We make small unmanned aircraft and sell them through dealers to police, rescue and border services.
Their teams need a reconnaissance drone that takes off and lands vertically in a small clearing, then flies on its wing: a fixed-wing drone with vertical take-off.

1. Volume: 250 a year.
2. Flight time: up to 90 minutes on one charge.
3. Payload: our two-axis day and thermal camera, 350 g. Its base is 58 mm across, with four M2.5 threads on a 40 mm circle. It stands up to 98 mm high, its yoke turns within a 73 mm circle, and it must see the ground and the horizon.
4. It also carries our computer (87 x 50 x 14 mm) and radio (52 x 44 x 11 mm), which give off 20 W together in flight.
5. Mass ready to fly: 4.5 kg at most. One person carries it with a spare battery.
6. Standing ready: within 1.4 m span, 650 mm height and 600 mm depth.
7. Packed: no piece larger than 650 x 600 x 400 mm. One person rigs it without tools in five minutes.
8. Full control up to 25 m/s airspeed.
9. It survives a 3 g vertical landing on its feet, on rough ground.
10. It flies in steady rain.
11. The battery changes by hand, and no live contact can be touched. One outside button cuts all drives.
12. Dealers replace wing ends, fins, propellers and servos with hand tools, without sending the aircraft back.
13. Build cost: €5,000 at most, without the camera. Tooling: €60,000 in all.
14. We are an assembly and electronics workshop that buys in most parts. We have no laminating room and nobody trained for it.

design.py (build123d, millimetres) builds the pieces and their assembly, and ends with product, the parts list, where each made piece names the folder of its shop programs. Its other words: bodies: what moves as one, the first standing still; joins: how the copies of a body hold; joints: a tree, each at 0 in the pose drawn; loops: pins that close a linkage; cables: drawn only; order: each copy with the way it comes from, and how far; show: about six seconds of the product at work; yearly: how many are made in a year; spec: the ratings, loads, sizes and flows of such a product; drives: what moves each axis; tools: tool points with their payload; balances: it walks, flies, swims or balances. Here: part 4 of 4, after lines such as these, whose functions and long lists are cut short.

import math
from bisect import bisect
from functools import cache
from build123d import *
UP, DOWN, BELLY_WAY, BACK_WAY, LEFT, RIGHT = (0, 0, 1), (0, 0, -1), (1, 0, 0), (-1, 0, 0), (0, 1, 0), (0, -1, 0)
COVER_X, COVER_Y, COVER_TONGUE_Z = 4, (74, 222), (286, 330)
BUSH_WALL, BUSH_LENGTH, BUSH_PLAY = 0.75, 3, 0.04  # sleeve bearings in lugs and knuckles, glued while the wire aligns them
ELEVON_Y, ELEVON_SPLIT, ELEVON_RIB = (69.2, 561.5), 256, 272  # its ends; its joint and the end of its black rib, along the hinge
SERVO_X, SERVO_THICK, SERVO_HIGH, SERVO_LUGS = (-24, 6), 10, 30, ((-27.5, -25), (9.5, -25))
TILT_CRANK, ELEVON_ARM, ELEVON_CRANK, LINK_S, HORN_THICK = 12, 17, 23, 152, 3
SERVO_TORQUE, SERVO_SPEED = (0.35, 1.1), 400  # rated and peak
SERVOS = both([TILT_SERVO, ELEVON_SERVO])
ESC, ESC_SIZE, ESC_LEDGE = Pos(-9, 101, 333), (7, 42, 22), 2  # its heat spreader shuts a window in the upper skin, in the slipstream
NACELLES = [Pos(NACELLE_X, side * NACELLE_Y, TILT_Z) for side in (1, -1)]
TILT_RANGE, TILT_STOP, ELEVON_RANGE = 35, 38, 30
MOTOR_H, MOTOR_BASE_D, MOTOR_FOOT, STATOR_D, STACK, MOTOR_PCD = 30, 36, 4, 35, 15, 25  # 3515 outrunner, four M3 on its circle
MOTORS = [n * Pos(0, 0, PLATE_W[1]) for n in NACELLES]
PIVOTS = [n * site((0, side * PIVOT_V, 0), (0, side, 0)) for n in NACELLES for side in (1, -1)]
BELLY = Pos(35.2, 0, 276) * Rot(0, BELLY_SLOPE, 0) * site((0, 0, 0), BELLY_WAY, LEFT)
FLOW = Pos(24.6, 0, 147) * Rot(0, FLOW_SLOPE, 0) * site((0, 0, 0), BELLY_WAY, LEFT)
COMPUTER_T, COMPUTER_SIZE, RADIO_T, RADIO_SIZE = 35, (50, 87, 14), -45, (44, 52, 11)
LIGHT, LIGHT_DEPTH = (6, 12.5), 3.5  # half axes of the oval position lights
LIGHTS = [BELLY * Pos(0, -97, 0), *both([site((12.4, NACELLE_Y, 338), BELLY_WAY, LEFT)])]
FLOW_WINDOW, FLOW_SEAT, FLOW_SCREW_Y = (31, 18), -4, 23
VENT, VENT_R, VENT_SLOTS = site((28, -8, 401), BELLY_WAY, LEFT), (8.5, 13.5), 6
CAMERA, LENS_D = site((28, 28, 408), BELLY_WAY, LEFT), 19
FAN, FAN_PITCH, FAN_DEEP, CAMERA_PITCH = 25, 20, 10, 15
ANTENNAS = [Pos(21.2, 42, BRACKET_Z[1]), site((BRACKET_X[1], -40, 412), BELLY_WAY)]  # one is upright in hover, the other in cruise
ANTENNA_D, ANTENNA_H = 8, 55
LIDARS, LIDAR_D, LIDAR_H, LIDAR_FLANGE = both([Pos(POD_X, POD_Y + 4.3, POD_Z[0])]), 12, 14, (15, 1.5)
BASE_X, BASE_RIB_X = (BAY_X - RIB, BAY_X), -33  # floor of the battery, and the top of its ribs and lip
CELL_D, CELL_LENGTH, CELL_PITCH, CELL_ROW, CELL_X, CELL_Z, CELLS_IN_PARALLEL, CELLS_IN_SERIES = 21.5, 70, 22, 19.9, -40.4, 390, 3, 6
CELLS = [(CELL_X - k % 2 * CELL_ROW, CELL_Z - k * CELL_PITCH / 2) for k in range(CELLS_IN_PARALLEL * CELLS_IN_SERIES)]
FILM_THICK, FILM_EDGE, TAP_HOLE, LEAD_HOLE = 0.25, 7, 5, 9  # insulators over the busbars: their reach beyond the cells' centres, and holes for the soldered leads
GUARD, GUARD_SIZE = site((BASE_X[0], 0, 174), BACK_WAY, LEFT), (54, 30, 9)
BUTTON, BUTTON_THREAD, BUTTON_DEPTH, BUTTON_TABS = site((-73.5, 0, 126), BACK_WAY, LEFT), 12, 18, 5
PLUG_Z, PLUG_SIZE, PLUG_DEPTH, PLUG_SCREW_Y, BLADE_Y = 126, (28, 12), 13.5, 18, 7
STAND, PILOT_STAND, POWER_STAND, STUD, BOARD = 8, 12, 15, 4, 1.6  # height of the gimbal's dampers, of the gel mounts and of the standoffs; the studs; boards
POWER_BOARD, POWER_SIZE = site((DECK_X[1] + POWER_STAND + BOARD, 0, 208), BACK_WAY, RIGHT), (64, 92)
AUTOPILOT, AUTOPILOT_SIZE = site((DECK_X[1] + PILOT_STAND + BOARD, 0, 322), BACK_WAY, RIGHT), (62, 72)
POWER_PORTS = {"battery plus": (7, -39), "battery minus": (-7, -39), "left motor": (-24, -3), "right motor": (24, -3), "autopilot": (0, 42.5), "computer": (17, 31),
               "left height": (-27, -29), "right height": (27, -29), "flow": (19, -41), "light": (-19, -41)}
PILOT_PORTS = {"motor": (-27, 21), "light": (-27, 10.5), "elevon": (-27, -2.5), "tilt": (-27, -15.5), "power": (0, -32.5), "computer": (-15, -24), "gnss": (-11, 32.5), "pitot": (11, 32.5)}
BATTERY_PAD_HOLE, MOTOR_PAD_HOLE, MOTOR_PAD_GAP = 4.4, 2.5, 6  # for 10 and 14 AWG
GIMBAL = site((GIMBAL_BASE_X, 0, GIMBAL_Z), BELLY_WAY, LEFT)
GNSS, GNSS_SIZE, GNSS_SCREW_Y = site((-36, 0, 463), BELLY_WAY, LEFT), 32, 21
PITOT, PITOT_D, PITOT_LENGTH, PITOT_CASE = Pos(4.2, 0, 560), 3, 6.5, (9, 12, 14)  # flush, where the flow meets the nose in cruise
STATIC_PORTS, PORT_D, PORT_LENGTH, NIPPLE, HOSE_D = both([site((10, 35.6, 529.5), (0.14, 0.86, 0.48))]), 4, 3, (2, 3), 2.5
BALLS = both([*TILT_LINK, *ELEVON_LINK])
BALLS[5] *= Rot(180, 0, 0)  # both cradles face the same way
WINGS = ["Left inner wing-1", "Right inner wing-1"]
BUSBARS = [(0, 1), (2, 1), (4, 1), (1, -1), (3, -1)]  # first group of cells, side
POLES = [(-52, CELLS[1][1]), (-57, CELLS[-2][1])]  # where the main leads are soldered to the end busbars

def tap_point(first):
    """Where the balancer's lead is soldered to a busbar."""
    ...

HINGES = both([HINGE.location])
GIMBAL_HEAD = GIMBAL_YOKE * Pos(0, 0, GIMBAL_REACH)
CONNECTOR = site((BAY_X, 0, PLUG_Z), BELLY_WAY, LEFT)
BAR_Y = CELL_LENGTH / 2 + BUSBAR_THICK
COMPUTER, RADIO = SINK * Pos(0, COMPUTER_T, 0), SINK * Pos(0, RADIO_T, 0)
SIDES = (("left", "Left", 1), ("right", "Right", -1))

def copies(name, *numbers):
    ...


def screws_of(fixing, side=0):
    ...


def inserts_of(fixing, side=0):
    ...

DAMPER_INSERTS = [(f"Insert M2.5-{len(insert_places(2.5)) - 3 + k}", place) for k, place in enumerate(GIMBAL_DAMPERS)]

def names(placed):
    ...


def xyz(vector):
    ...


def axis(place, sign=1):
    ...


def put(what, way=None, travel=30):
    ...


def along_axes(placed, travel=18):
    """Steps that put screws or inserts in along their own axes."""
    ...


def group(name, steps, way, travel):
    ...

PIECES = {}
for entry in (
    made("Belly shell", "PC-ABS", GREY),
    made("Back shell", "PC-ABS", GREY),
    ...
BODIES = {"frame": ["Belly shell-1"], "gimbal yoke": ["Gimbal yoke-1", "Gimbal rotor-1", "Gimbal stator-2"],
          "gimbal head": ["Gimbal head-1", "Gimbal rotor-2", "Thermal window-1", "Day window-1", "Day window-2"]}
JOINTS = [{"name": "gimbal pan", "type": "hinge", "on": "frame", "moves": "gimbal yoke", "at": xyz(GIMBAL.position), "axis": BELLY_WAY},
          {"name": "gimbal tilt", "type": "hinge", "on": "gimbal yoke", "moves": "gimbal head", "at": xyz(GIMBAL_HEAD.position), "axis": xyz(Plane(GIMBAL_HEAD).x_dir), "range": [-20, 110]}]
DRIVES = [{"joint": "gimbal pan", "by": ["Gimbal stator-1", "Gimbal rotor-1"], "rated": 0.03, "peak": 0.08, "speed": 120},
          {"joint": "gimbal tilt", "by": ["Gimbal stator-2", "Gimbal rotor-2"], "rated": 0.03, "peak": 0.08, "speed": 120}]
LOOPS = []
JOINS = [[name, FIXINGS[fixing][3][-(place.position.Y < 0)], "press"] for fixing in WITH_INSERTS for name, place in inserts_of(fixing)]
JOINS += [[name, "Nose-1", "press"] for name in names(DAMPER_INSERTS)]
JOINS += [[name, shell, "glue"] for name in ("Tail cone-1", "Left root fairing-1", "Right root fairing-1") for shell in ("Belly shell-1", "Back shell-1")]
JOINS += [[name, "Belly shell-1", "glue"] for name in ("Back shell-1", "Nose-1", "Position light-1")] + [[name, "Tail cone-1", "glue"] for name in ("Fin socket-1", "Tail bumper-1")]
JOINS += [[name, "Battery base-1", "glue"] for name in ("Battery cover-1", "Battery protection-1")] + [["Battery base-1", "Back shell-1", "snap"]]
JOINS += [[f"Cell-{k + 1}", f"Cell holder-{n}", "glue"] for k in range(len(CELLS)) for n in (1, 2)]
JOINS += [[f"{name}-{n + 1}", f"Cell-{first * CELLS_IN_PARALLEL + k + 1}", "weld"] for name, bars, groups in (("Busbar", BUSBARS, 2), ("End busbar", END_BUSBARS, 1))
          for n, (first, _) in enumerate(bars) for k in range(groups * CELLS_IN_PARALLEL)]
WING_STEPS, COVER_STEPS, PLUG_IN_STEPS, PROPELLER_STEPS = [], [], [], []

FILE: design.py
for n, (side, Side, y) in enumerate(SIDES, 1):
    out, hinge_out, aft = (0, y, 0), axis(HINGES[n - 1]), xyz(Plane(HINGES[n - 1]).x_dir)
    fin_root = ("Belly fin root-1", "Back fin root-1")[n - 1]
    inner_wing, outer_wing, pivots, ball_screws = WINGS[n - 1], f"{Side} outer wing-1", (2 * n - 1, 2 * n), screws_of("ball")
    lug_bushes, knuckle_bushes = ({length: copies(f"{length} hinge bush", *range(first, first + 3)) for length in ("Inner", "Outer")} for first in (6 * n - 5, 6 * n - 2))
    BODIES[f"{side} nacelle"] = [*(f"{name}-{n}" for name in ("Motor cradle", "Cowl", "Motor base", "Motor windings")), *copies("Pivot pin", *pivots),
                                 *copies("Bearing inner ring", *pivots), *copies("Pivot spacer", *pivots), *names(screws_of("motor", y)), *names(screws_of("cowl", y))]
    BODIES[f"{side} rotor"] = [*(f"{name}-{n}" for name in ("Motor bell", "Spinner plate", "Spinner")), f"{Side} propeller-1", *names(screws_of("propeller", y)), *names(screws_of("spinner", y))]
    BODIES[f"{side} elevon"] = [f"{Side} inner elevon-1", f"{Side} elevon rib-1", f"{Side} outer elevon-1", *(f"{name}-{n}" for name in ("Drive pin", "Elevon horn", "Inner hinge wire", "Outer hinge wire")),
                                *knuckle_bushes["Inner"], *knuckle_bushes["Outer"]]
    JOINTS += [{"name": f"{side} tilt", "type": "hinge", "on": "frame", "moves": f"{side} nacelle", "at": xyz(NACELLES[n - 1].position), "axis": LEFT, "range": [-TILT_RANGE, TILT_RANGE]},
               {"name": f"{side} propeller", "type": "hinge", "on": f"{side} nacelle", "moves": f"{side} rotor", "at": xyz(MOTORS[n - 1].position), "axis": (0, 0, -y)},
               {"name": f"{side} elevon", "type": "hinge", "on": "frame", "moves": f"{side} elevon", "at": xyz((HINGES[n - 1] * Pos(0, 0, ELEVON_SPLIT)).position),
                "axis": axis(HINGES[n - 1], y), "range": [-ELEVON_RANGE, ELEVON_RANGE]}]
    # 19.5 N a side at 7100 rpm hovers it. 27 N at 8400 rpm, 18 V and 29 A is 1.4 times its weight, down to 3.3 V a cell; the limit of 34 A gives 32 N at 9100 rpm and 670 W
    DRIVES.append({"joint": f"{side} propeller", "by": [f"Motor windings-{n}", f"Motor bell-{n}"], "rated": 0.45, "peak": 0.65, "speed": 9100 * 6})
    linkage = {}
    for k, (joint, body, ratio) in enumerate((("tilt", "nacelle", 1), ("elevon", "elevon", ELEVON_CRANK / ELEVON_ARM)), 2 * n - 1):  # k numbers the servo and its pushrod
        near, far, name = 2 * k - 1, 2 * k, f"{side} {joint}"
        BODIES[f"{name} arm"] = [f"Servo output-{k}", f"Servo arm-{k}", f"Link ball-{near}", ball_screws[near - 1][0]]
        BODIES[f"{name} pushrod"] = [f"Pushrod-{k}", *copies("Link socket", near, far), *copies("Lock nut", near, far)]
        BODIES[f"{side} {body}"] += [f"Link ball-{far}", ball_screws[far - 1][0]]
        JOINTS += [{"name": f"{name} servo", "type": "hinge", "on": "frame", "moves": f"{name} arm", "at": xyz(SERVOS[k - 1].position), "axis": axis(SERVOS[k - 1], y)},
                   {"name": f"{name} link", "type": "hinge", "on": f"{name} arm", "moves": f"{name} pushrod", "at": xyz(BALLS[near - 1].position), "axis": axis(SERVOS[k - 1], y)}]
        LOOPS.append({"between": [f"{name} pushrod", f"{side} {body}"], "at": xyz(BALLS[far - 1].position), "axis": axis(SERVOS[k - 1], y)})
        DRIVES.append({"joint": name, "by": [f"Servo-{k}", f"Servo output-{k}"], "rated": round(SERVO_TORQUE[0] * ratio, 2), "peak": round(SERVO_TORQUE[1] * ratio, 2), "speed": round(SERVO_SPEED / ratio)})
        linkage[joint] = dict(servo=[f"Servo-{k}", f"Servo output-{k}", f"Servo arm-{k}"], screws=(ball_screws[near - 1], ball_screws[far - 1]),
                              steps=[put(f"Pushrod-{k}"), *(put(what, Plane(BALLS[e - 1]).x_dir * -1, 12) for e in (near, far) for what in (f"Lock nut-{e}", [f"Link socket-{e}", f"Link ball-{e}"]))])
    JOINS += [[name, inner_wing, "glue"] for name in ("Centre spar-1", f"Position light-{n + 1}", *lug_bushes["Inner"])]
    JOINS += [[name, f"{Side} {length.lower()} elevon-1", "glue"] for length, bushes in knuckle_bushes.items() for name in bushes]
    JOINS += [[name, f"{Side} root fairing-1", "glue"] for name in ("Centre spar-1", inner_wing, f"Height sensor-{n}")]
    JOINS += [[name, outer_wing, "glue"] for name in (f"Wing joiner-{n}", f"{Side} root rib-1", f"Tip rod-{n}", *lug_bushes["Outer"])]
    JOINS += [[f"Inner hinge wire-{n}", f"{Side} inner elevon-1", "glue"], [f"Outer hinge wire-{n}", f"{Side} elevon rib-1", "glue"]]  # silicone on the leg, which can be picked out
    JOINS += [[f"{Side} root rib-1", inner_wing, "snap"], [f"Wing pin-{n}", f"{Side} root rib-1", "glue"], [f"Elevon horn-{n}", f"{Side} inner elevon-1", "glue"],
              [f"{Side} elevon rib-1", f"{Side} outer elevon-1", "glue"], [f"Drive pin-{n}", f"{Side} elevon rib-1", "glue"],
              *([f"Bearing outer ring-{p}", f"Tilt fork-{n}", "glue"] for p in pivots),  # retaining compound
              [fin_root, "Tail cone-1", "snap"],  # a detent that a pull undoes; the spar in its socket carries the fin
              *([name, f"Fin-{n}", "glue"] for name in (fin_root, f"Fin spar-{n}", f"Fin foot-{n}")),
              [f"Antenna-{n}", "Sensor bracket-1", "glue"], [f"Battery pad-{n}", "Deck-1", "glue"], [f"Cell holder-{n}", "Battery base-1", "glue"],
              [f"Static port-{n}", "Nose-1", "glue"], [f"{Side} insulator-1", f"Busbar-{3 * n - 2}", "glue"]]
    inboard = Vector(hinge_out) * -1
    through_slot = lambda bushes, way: {"put": bushes, "path": [xyz(Vector(way) * (BUSH_LENGTH + 1)), xyz(Vector(aft) * -15)]}
    WING_STEPS += [
        *group(f"{side} inner wing", [
            put(inner_wing), *along_axes([c for fixing in ("fork", "servo", "controller", "cover front", "cover rear") for c in inserts_of(fixing, y)]),
            put([f"Motor controller-{n}", f"Position light-{n + 1}"], BELLY_WAY), *along_axes(screws_of("controller", y)), put(lug_bushes["Inner"], inboard, 5),
            {"put": linkage["tilt"]["servo"], "path": [[5, 0, 0], [0, -9 * y, 0], [3, -2.5 * y, 0], [40, 0, 0]]}, put(linkage["elevon"]["servo"], BELLY_WAY, 45), *along_axes(screws_of("servo", y)),
            put(f"Tilt fork-{n}", UP), *along_axes(screws_of("fork", y), 50),
            *group(f"{side} nacelle", [
                put(f"Motor cradle-{n}"), put([f"Motor base-{n}", f"Motor windings-{n}", f"Motor bell-{n}"], UP), *along_axes(screws_of("motor", y), 25),
                *group(f"{side} tilt link", linkage["tilt"]["steps"], LEFT, 20), *along_axes(linkage["tilt"]["screws"][1:]),
                put(f"Cowl-{n}", DOWN, 90), *along_axes(screws_of("cowl", y))], UP, 80),
            *(step for p in pivots for step in group(f"pivot {p}", [put(f"Pivot pin-{p}"), put([f"Bearing outer ring-{p}", f"Bearing inner ring-{p}"], axis(PIVOTS[p - 1], -1), 18),
                                                                    put(f"Pivot spacer-{p}", axis(PIVOTS[p - 1], -1), 14)], axis(PIVOTS[p - 1]), 20)),
            *along_axes(linkage["tilt"]["screws"][:1], 30),
            *group(f"{side} inner elevon", [put(f"{Side} inner elevon-1"), put(f"Elevon horn-{n}", BACK_WAY), through_slot(knuckle_bushes["Inner"], inboard)], aft, 30),
            put(f"Inner hinge wire-{n}", hinge_out, 185),
            *group(f"{side} elevon link", linkage["elevon"]["steps"], BACK_WAY, 20), *along_axes(linkage["elevon"]["screws"], 60)], out, 200)]
    COVER_STEPS += [{"put": [f"{Side} bay cover-1"], "turn": {"at": [10, y * COVER_Y[1], 0], "axis": [0, 0, y], "angle": 3}, "path": [[0, -3 * y, 0], [30, 0, 0]]},
                    *along_axes([*screws_of("cover front", y), *screws_of("cover rear", y)])]
    PLUG_IN_STEPS += [
        *group(f"{side} outer wing", [
            put(outer_wing), put(f"Wing joiner-{n}", (0, -y, 0), 170), put(f"{Side} root rib-1", (0, -y, 0), 145), put(f"Wing pin-{n}", (0, -y, 0)),
            put(f"Tip rod-{n}", DOWN, 40), put(lug_bushes["Outer"], hinge_out, 4),
            *group(f"{side} outer elevon", [put(f"{Side} outer elevon-1"), through_slot(knuckle_bushes["Outer"], hinge_out), put(f"{Side} elevon rib-1", inboard),
                                            put(f"Drive pin-{n}", (0, -y, 0))], aft, 70),
            put(f"Outer hinge wire-{n}", inboard, 320)], out, 125),
        *group(f"fin {n}", [put(f"Fin-{n}"), put(f"Fin spar-{n}", (-y, 0, 0), 90), put(fin_root, (-y, 0, 0), 65), put(f"Fin foot-{n}", DOWN)], (y, 0, 0), 50)]
    PROPELLER_STEPS += [put(f"Spinner plate-{n}", UP), put(f"{Side} propeller-1", UP), *along_axes(screws_of("propeller", y)), put(f"Spinner-{n}", UP), *along_axes(screws_of("spinner", y))]

ORDER = [
    put("Belly shell-1"), *along_axes(inserts_of("sink")),
    *group("sensor bracket", [put("Sensor bracket-1"), *along_axes([*inserts_of("bracket"), *inserts_of("fan")]), put(["Fan-1", "Belly camera-1"], BELLY_WAY),
                              *along_axes([*screws_of("fan"), *screws_of("camera")]), put("Antenna-1", UP, 60), put("Antenna-2", BACK_WAY, 15)], BACK_WAY, 50), *along_axes(screws_of("bracket")),
    put("Flow sensor-1", axis(FLOW, -1), 40), *along_axes(screws_of("flow")), put("Position light-1", axis(BELLY)), put("Centre spar-1", BACK_WAY),
    *group("back shell", [put("Back shell-1"), *along_axes([*inserts_of("deck"), *inserts_of("strap")])], BACK_WAY, 30),
    put("Left root fairing-1", LEFT, 220), put("Right root fairing-1", RIGHT, 220), put(copies("Height sensor", 1, 2), DOWN, 25), put("Sink gasket-1", axis(BELLY)),
    *group("heat sink", [put("Heat sink-1"), put(["Computer-1", "Radio-1"], axis(BELLY, -1)), *along_axes(screws_of("computer"))], axis(BELLY), 40), *along_axes(screws_of("sink")),
    *group("tail cone", [put("Tail cone-1"), put("Fin socket-1", BELLY_WAY, 85), put("Tail bumper-1", DOWN, 10)], DOWN, 20),
    *group("nose", [put("Nose-1"), *along_axes([*inserts_of("hood"), *DAMPER_INSERTS]), *along_axes(zip(copies("Static port", 1, 2), STATIC_PORTS), 10),
                    put("Pitot-1", DOWN, 10), *along_axes(screws_of("pitot")), put(copies("Damper", 1, 2, 3, 4), BACK_WAY)], UP, 20),
    *WING_STEPS,
    *group("avionics deck", [put("Deck-1"), put([*copies("Standoff", 1, 2, 3, 4), *copies("Gel mount", 1, 2, 3, 4)], BELLY_WAY), *along_axes(screws_of("standoffs")),
                             put([*copies("Deck nut", 1, 2, 3, 4), *copies("Battery pad", 1, 2)], BACK_WAY), put(["Power board-1", "Autopilot-1"], BELLY_WAY),
                             *along_axes(screws_of("boards")), put("Battery plug-1", BACK_WAY), *along_axes(screws_of("plug")), put(copies("Deck nut", 5, 6), BELLY_WAY)], BACK_WAY, 80),
    *along_axes(screws_of("deck")),
    *COVER_STEPS,  # after the leads are plugged into the boards and the controllers
    put("Gimbal plate-1", BACK_WAY), *along_axes(screws_of("gimbal plate")),
    put(["Gimbal base-1", "Gimbal stator-1", *BODIES["gimbal yoke"], *BODIES["gimbal head"]], BELLY_WAY, 60), *along_axes(screws_of("gimbal")),
    *group("hood", [put("Hood-1"), *along_axes(inserts_of("gnss")), put("Satellite receiver-1", BELLY_WAY, 45), *along_axes(screws_of("gnss"))], BACK_WAY, 70),
    *along_axes(screws_of("hood"), 60), put("Hood strap-1", BACK_WAY, 90), *along_axes(screws_of("strap")),
    *PLUG_IN_STEPS, *PROPELLER_STEPS,
    *group("battery", [
        put("Battery base-1"), *along_axes(inserts_of("socket")), put(["Battery socket-1", "Battery protection-1"], BACK_WAY), *along_axes(screws_of("socket")),
        *group("cells", [put("Cell holder-1"), put(copies("Cell", *range(1, len(CELLS) + 1)), LEFT, 70), put("Cell holder-2", RIGHT, 20),
                         put(copies("Busbar", 1, 2, 3), LEFT), put([*copies("Busbar", 4, 5), *copies("End busbar", 1, 2)], RIGHT),
                         put("Left insulator-1", LEFT), put("Right insulator-1", RIGHT)], BACK_WAY, 20),
        *group("battery cover", [put("Battery cover-1"), put("Power button-1", BACK_WAY), put("Button nut-1", BELLY_WAY, 20)], BACK_WAY, 60)], BACK_WAY, 30),
]


def port(board, at, side=1, lift=0):
    return (board * Pos(side * at[0], at[1], BOARD + lift)).position


def on(place, *at):
    return (place * Pos(*at)).position


def lead(d, finish, start, leaving, way, end, arriving, bodies=None):
    """A cable from start to end through the points of its way."""
    points = [Vector(p) for p in (start, *way, end)]
    turns = [((b - a).normalized() + (c - b).normalized()).normalized() for a, b, c in zip(points, points[1:], points[2:])]
    bodies = bodies or ["frame"] * len(points)
    return {"d": d, "finish": finish + " rubber", "through": [[body, xyz(p), xyz(t)] for body, p, t in zip(bodies, points, (leaving, *turns, arriving))]}


def cores(colours, d, spread, start, leaving, way, end, arriving):
    """The cores of a flat lead, side by side along spread."""
    shifts = [Vector(spread) * d * 1.05 * (k - (len(colours) - 1) / 2) for k in range(len(colours))]
    return [lead(d, colour, shift + start, leaving, [shift + p for p in way], shift + end, arriving) for colour, shift in zip(colours, shifts)]


TWIN, TRIPLE, QUAD, SERVO_LEAD = ("red", "black"), ("red", "white", "black"), ("red", "white", "yellow", "black"), ("orange", "red", "brown")
LOOM = ("red", "red", "black", "black", "orange", "white", "yellow", "grey", "grey", "black", "black", "red", "red")
NOSEWARD = Plane(BELLY).y_dir
ESC_X, GUARD_Z = ESC.position.X + ESC_SIZE[0] / 2, GUARD.position.Z


def tap(first, side):
    """The balancer's lead from the middle of a busbar, over the insulator; it begins with a fuse link."""
    (x, z), y = tap_point(first), side * (BAR_Y + FILM_THICK + 0.6)
    return lead(1, "white", (x, y, z), DOWN, [(x, y + side / 2, CELLS[-1][1] - 8), (x - 3, y - 3 * side, GUARD_Z + 8)], on(GUARD, side * (22 - 2 * first), 4, GUARD_SIZE[2]), BELLY_WAY)


POLE_Y = -BAR_Y - FILM_THICK - 1.8  # the main leads over the insulator
CABLES = [
    lead(3.5, "red", (POLES[0][0], POLE_Y, POLES[0][1]), DOWN, [(-51, -40, 330), (-51, -41.5, 215), (-42, -41, GUARD_Z - 2)], on(GUARD, -GUARD_SIZE[0] / 2, 7, 4.5), LEFT),
    lead(3.5, "black", (POLES[1][0], POLE_Y, POLES[1][1]), DOWN, [(-57, -37.5, GUARD_Z + 17), (-53, -25, GUARD_Z - 4)], on(GUARD, -12, 8, GUARD_SIZE[2]), BELLY_WAY),
    *(tap(*where) for where in BUSBARS),
    *cores(("blue", "blue"), 0.8, LEFT, on(GUARD, 0, -GUARD_SIZE[1] / 2, 6), UP, [], (CELL_X, 0, CELLS[-2][1] - CELL_D / 2), UP),  # thermistor
    *(lead(1.2, colour, on(BUTTON, k * BUTTON_TABS / 2, 0, -BUTTON_DEPTH - BUTTON_TABS), BELLY_WAY, [(-44, 2 * k, 142), (-47, 2 * k, GUARD_Z - 18)], on(GUARD, 2 * k, 8, GUARD_SIZE[2]), BELLY_WAY)
      for k, colour in zip((1, -1), TWIN)),
    lead(1, "yellow", (BASE_X[0] - 4.7, 0, PLUG_Z + PLUG_SIZE[1] / 2), UP, [], on(GUARD, 0, GUARD_SIZE[1] / 2, 4.7), UP),  # presence contact
    lead(1, "black", on(CONNECTOR, 0, 0, PLUG_DEPTH), BELLY_WAY, [on(CONNECTOR, BLADE_Y / 2, -1.5, PLUG_DEPTH + 4)], on(CONNECTOR, BLADE_Y, -3, PLUG_DEPTH), BACK_WAY),  # presence blade to minus
    *cores(LOOM, 1.5, (0, 1.27, 0), port(POWER_BOARD, POWER_PORTS["autopilot"], lift=2), UP, [(-19, 0, 270)], port(AUTOPILOT, PILOT_PORTS["power"], lift=2), UP),  # its bow leaves the autopilot free to swing
    *cores(sorted(TWIN * 2), 1.5, LEFT, port(POWER_BOARD, POWER_PORTS["computer"]), BACK_WAY, [(-18, -17, 246), (-13, -18, 257), (-2, -21, 259.5), (10, -26, 259.5), (17, -23, 262)],
           on(COMPUTER, -20, -43.5, -6), NOSEWARD),
    *cores(TRIPLE, 1, UP, port(AUTOPILOT, PILOT_PORTS["computer"]), BACK_WAY, [(-18, 21, 298), (-16, 32, 298), (-6, 34, 298), (2, 24, 298)], on(COMPUTER, 15, -14.5, -14), BELLY_WAY),
    *cores(TRIPLE, 1.2, LEFT, on(RADIO, 0, 26, -6), NOSEWARD, [], on(COMPUTER, 0, -43.5, -6), NOSEWARD),
    *cores(TRIPLE, 1.2, LEFT, on(COMPUTER, 0, 43.5, -8), NOSEWARD, [(12, 0, 385), (-12, 0, 418), (-21, 0, 450), (-19, 0, 476)], GIMBAL.position, BELLY_WAY),
    *cores(TRIPLE, 1, LEFT, on(COMPUTER, 16, 43.5, -8), NOSEWARD, [(14, 22, 382), (15, 27, 402)], CAMERA.position, BELLY_WAY),
    *cores(TWIN, 1, BELLY_WAY, on(COMPUTER, -16, 43.5, -8), NOSEWARD, [(18, -27, 382), (27, -29, 397)], on(VENT, -FAN / 2, 0, 5), LEFT),
    *cores(("green", "blue", *QUAD), 1, LEFT, port(AUTOPILOT, PILOT_PORTS["gnss"], lift=1.4), UP, [(-15, 11, 395), (-29, 9, 430)], on(GNSS, 8, -12.5, 4), UP),
    *cores(QUAD, 1, LEFT, port(AUTOPILOT, PILOT_PORTS["pitot"], lift=1.2), UP, [(-14, -15, 400), (-18, -18, 440), (-17, -12, 500), (-10, -2, 534)],
           on(PITOT, -PITOT_CASE[0] / 2, 0, -PITOT_LENGTH - PITOT_CASE[2] + 3), BELLY_WAY),
    *cores(QUAD, 1, LEFT, port(POWER_BOARD, POWER_PORTS["flow"]), BACK_WAY, [(-15, -19, 163), (-11, -19, 156), (0, -19, 154)], on(FLOW, -19, 5, FLOW_SEAT - 8), axis(FLOW)),
    *cores(QUAD, 1, LEFT, port(POWER_BOARD, POWER_PORTS["light"]), BACK_WAY, [(-15, 19, 163), (-11, 19, 156), (0, 18, 159), (6, 12, 176)], on(LIGHTS[0], 0, 0, -LIGHT_DEPTH), axis(BELLY)),
    lead(2, "black", on(RADIO, RADIO_SIZE[0] / 2, 15, -7), LEFT, [(13, 39, 262), (14, 42, 330)], on(ANTENNAS[0], 0, 0, -ANTENNA_H), UP),
    lead(2, "black", on(RADIO, -RADIO_SIZE[0] / 2, 15, -7), RIGHT, [(13, -39, 262), (14, -42, 330), (6, -40, 380)], on(ANTENNAS[1], 0, 0, -ANTENNA_H / 2) - (0, 0, ANTENNA_D / 2), UP),
]
for n, (side, _, y) in enumerate(SIDES):
    way = lambda *points: [(a, y * b, c) for a, b, c in points]
    out, esc_in, esc_out, esc_z = (0, y, 0), y * (ESC.position.Y - ESC_SIZE[1] / 2), y * (ESC.position.Y + ESC_SIZE[1] / 2), ESC.position.Z
    colour, pole = ("black", "battery minus") if y > 0 else ("red", "battery plus")

    def to_wing(name, *points):
        """The start of a lead that leaves the autopilot toward the battery, turns round the board's edge and runs on through the points."""
        start = port(AUTOPILOT, PILOT_PORTS[name], y)
        return start, BACK_WAY, way(*((start.X - high, at, start.Z) for high, at in ((6, 27.5), (10, 32), (6, 36.5))), *points)

    CABLES += [
        lead(3.5, colour, (BASE_X[0] - 4.7, y * BLADE_Y, PLUG_Z + PLUG_SIZE[1] / 2), UP, [], on(GUARD, y * BLADE_Y, GUARD_SIZE[1] / 2, 4.7), UP),
        lead(3.5, colour, on(CONNECTOR, y * BLADE_Y, 0, PLUG_DEPTH), BELLY_WAY, way((6, BLADE_Y, 137), (9, BLADE_Y, 157)), port(POWER_BOARD, POWER_PORTS[pole], lift=-BOARD), BACK_WAY),
        *(lead(3, colour, port(POWER_BOARD, POWER_PORTS[f"{side} motor"], lift=-BOARD) + (0, 0, k * MOTOR_PAD_GAP / 2), BELLY_WAY,
               way((6, 30 - k, 213 + 3 * k), (5, 38 - 2 * k, 227), (-4, 42 - 2 * k, 246), (-11, 43 - 2 * k, 272), (-10, 44 - 2 * k, 298), (-4, 53, 327 + 2 * k)), (ESC_X, esc_in, esc_z - 4 + 2 * k), out)
          for k, colour in zip((-1, 1), TWIN)),
        *cores(("white", "black"), 1, UP, *to_wing("motor", (-3, 44, 342)), (ESC_X, esc_in, esc_z + 6), out),
        # It passes 2 from the tilt axis, so the tilt draws it by 1.3 either way, which its bow in the stub gives
        lead(4.5, "black", (ESC_X, esc_out, esc_z), out, [*way((-2.5, 162, 347), (-2.5, 196, 341), (-4, 214, 334), (-5, 226, 337.5), (-5.5, 231, 349), (-5.5, 231, 361)),
                                                         on(NACELLES[n], 2.2, 0, -0.5), on(NACELLES[n], 7.8, 0, 9)],
             on(MOTORS[n], 12, 0, MOTOR_FOOT + 0.5), (0.4, 0, 1), ["frame"] * 7 + [f"{side} nacelle"] * 3),
        *cores(TRIPLE, 1, UP, *to_wing("light", (1, 42, 332), (4, 75, 331), (4, 150, 334), (2.5, 205, 339), (1.5, 223, 338)), on(LIGHTS[n + 1], 0, 0, -LIGHT_DEPTH), BELLY_WAY),
        *cores(SERVO_LEAD, 1.2, UP, *to_wing("elevon", (0, 42, 318), (2, 75, 312)), on(SERVOS[2 * n + 1], -9, 0, -SERVO_HIGH), axis(SERVOS[2 * n + 1])),
        *cores(SERVO_LEAD, 1.2, UP, *to_wing("tilt", (0, 42, 305), (3, 75, 302), (5.5, 118, 300), (5.5, 163, 304)), on(SERVOS[2 * n], -9, 0, -SERVO_HIGH), out),
        *cores(QUAD, 1, BELLY_WAY, on(LIDARS[n], -1, -2 * y, LIDAR_H), UP, way((3.5, 48, 146.5), (1, 39, 158), (-9, 38, 172), (-16, 33, 178)), port(POWER_BOARD, POWER_PORTS[f"{side} height"], lift=1.1), BELLY_WAY),
        lead(HOSE_D, "white", on(STATIC_PORTS[n], 0, 0, -PORT_LENGTH - NIPPLE[1]), axis(STATIC_PORTS[n], -1), way((5, 20, 523), (4, 7, 527)), on(PITOT, 0, 3 * y, -PITOT_LENGTH - PITOT_CASE[2]), UP),
    ]

product = {
    "name": "Tail-sitter drone",
    "yearly": 250,
    "pieces": PIECES,
    "bodies": BODIES,
    "joins": JOINS,
    "joints": JOINTS,
    "loops": LOOPS,
    "drives": DRIVES,
    "tools": [{"on": "Gimbal plate-1", "at": xyz(GIMBAL_HEAD.position), "payload_kg": 0.35}],
    "balances": True,
    # Pack, 21.6 V (25.2 full), 32 A in hover and 73 A at most: cells (75 A) > protection board with fuse and main switch (100 A) > blade connector (100 A) > power board, thin-walled 10 AWG.
    # Five fused taps and a thermistor lead to the protection board. Its main switch, in the plus lead, closes only while the button is in and the presence blade, linked to minus on the plug, is mated.
    # The button so cuts every drive; the motors also need the arming command.
    # Motor rail, pack voltage, 2 x 34 A by the controllers' limit: power board > twin 14 AWG > motor controller > three thin-walled 16 AWG leads in a sleeve > motor. No encoders or brakes.
    # Two servo rails, 7.4 V, 3 A each for one wing's two servos stalled: power board > two pairs of the loom > a plane in the autopilot > one lead to each servo, whose sensor is inside it.
    # 5 V 0.5 A, made from the 12 V: power board > height sensors, flow sensor and belly light, all on the CAN bus that the loom carries to the autopilot.
    # 12 V 3 A: power board > computer > gimbal (its own drivers and encoders), radio, belly camera and fan. Two coaxial leads reach the antennas.
    # 5 V and 3.3 V, made on the autopilot from the 12 V or a servo rail, whichever is higher: signals and the link to the computer.
    # That 5 V leaves the board through two 0.5 A current-limit switches only: one for the wing lights, one for satellite receiver and pitot.
    # These rails share a 7 A fuse. Battery and motor leads are soldered to the power board and plugged at their far ends; all others have keyed plugs. Both boards are coated against rain.
    "cables": CABLES,
    "order": ORDER,
    "show": [
        {"move": {"left propeller": 720, "right propeller": 720, "gimbal tilt": 90}, "seconds": 1.2, "steady": True},
        {"move": {"left propeller": 1800, "right propeller": 1800, "left tilt": 30, "right tilt": 30, "left elevon": -25, "right elevon": -25, "gimbal pan": 60}, "seconds": 1.4, "steady": True},
        {"move": {"left propeller": 2880, "right propeller": 2880, "left tilt": -30, "right tilt": -30, "left elevon": 25, "right elevon": 25, "gimbal pan": -60, "gimbal tilt": 45}, "seconds": 1.4, "steady": True},
        {"move": {"left propeller": 3600, "right propeller": 3600, "left tilt": 25, "left elevon": -25, "gimbal pan": 0}, "seconds": 1, "steady": True},
        {"move": {"left propeller": 4320, "right propeller": 4320, "left tilt": 0, "right tilt": 0, "left elevon": 0, "right elevon": 0, "gimbal tilt": 0}, "seconds": 1, "steady": True},
    ],
    "spec": {"size": [504, 1250, 561], "grams": 3800, "volts": 21.6, "watts": 185, "run_hours": 1.5,
             "loads": [*({"on": f"Motor base-{n}", "newtons": 32, "way": UP} for n in (1, 2)),  # peak thrust
                       *({"on": f"Fin foot-{n}", "newtons": 60, "way": UP} for n in (1, 2)),  # a landing at 3 g on two feet
                       *({"joint": f"{side} elevon", "newtons": 12} for side, _, _ in SIDES)]},  # air load at full throw and 25 m/s
}
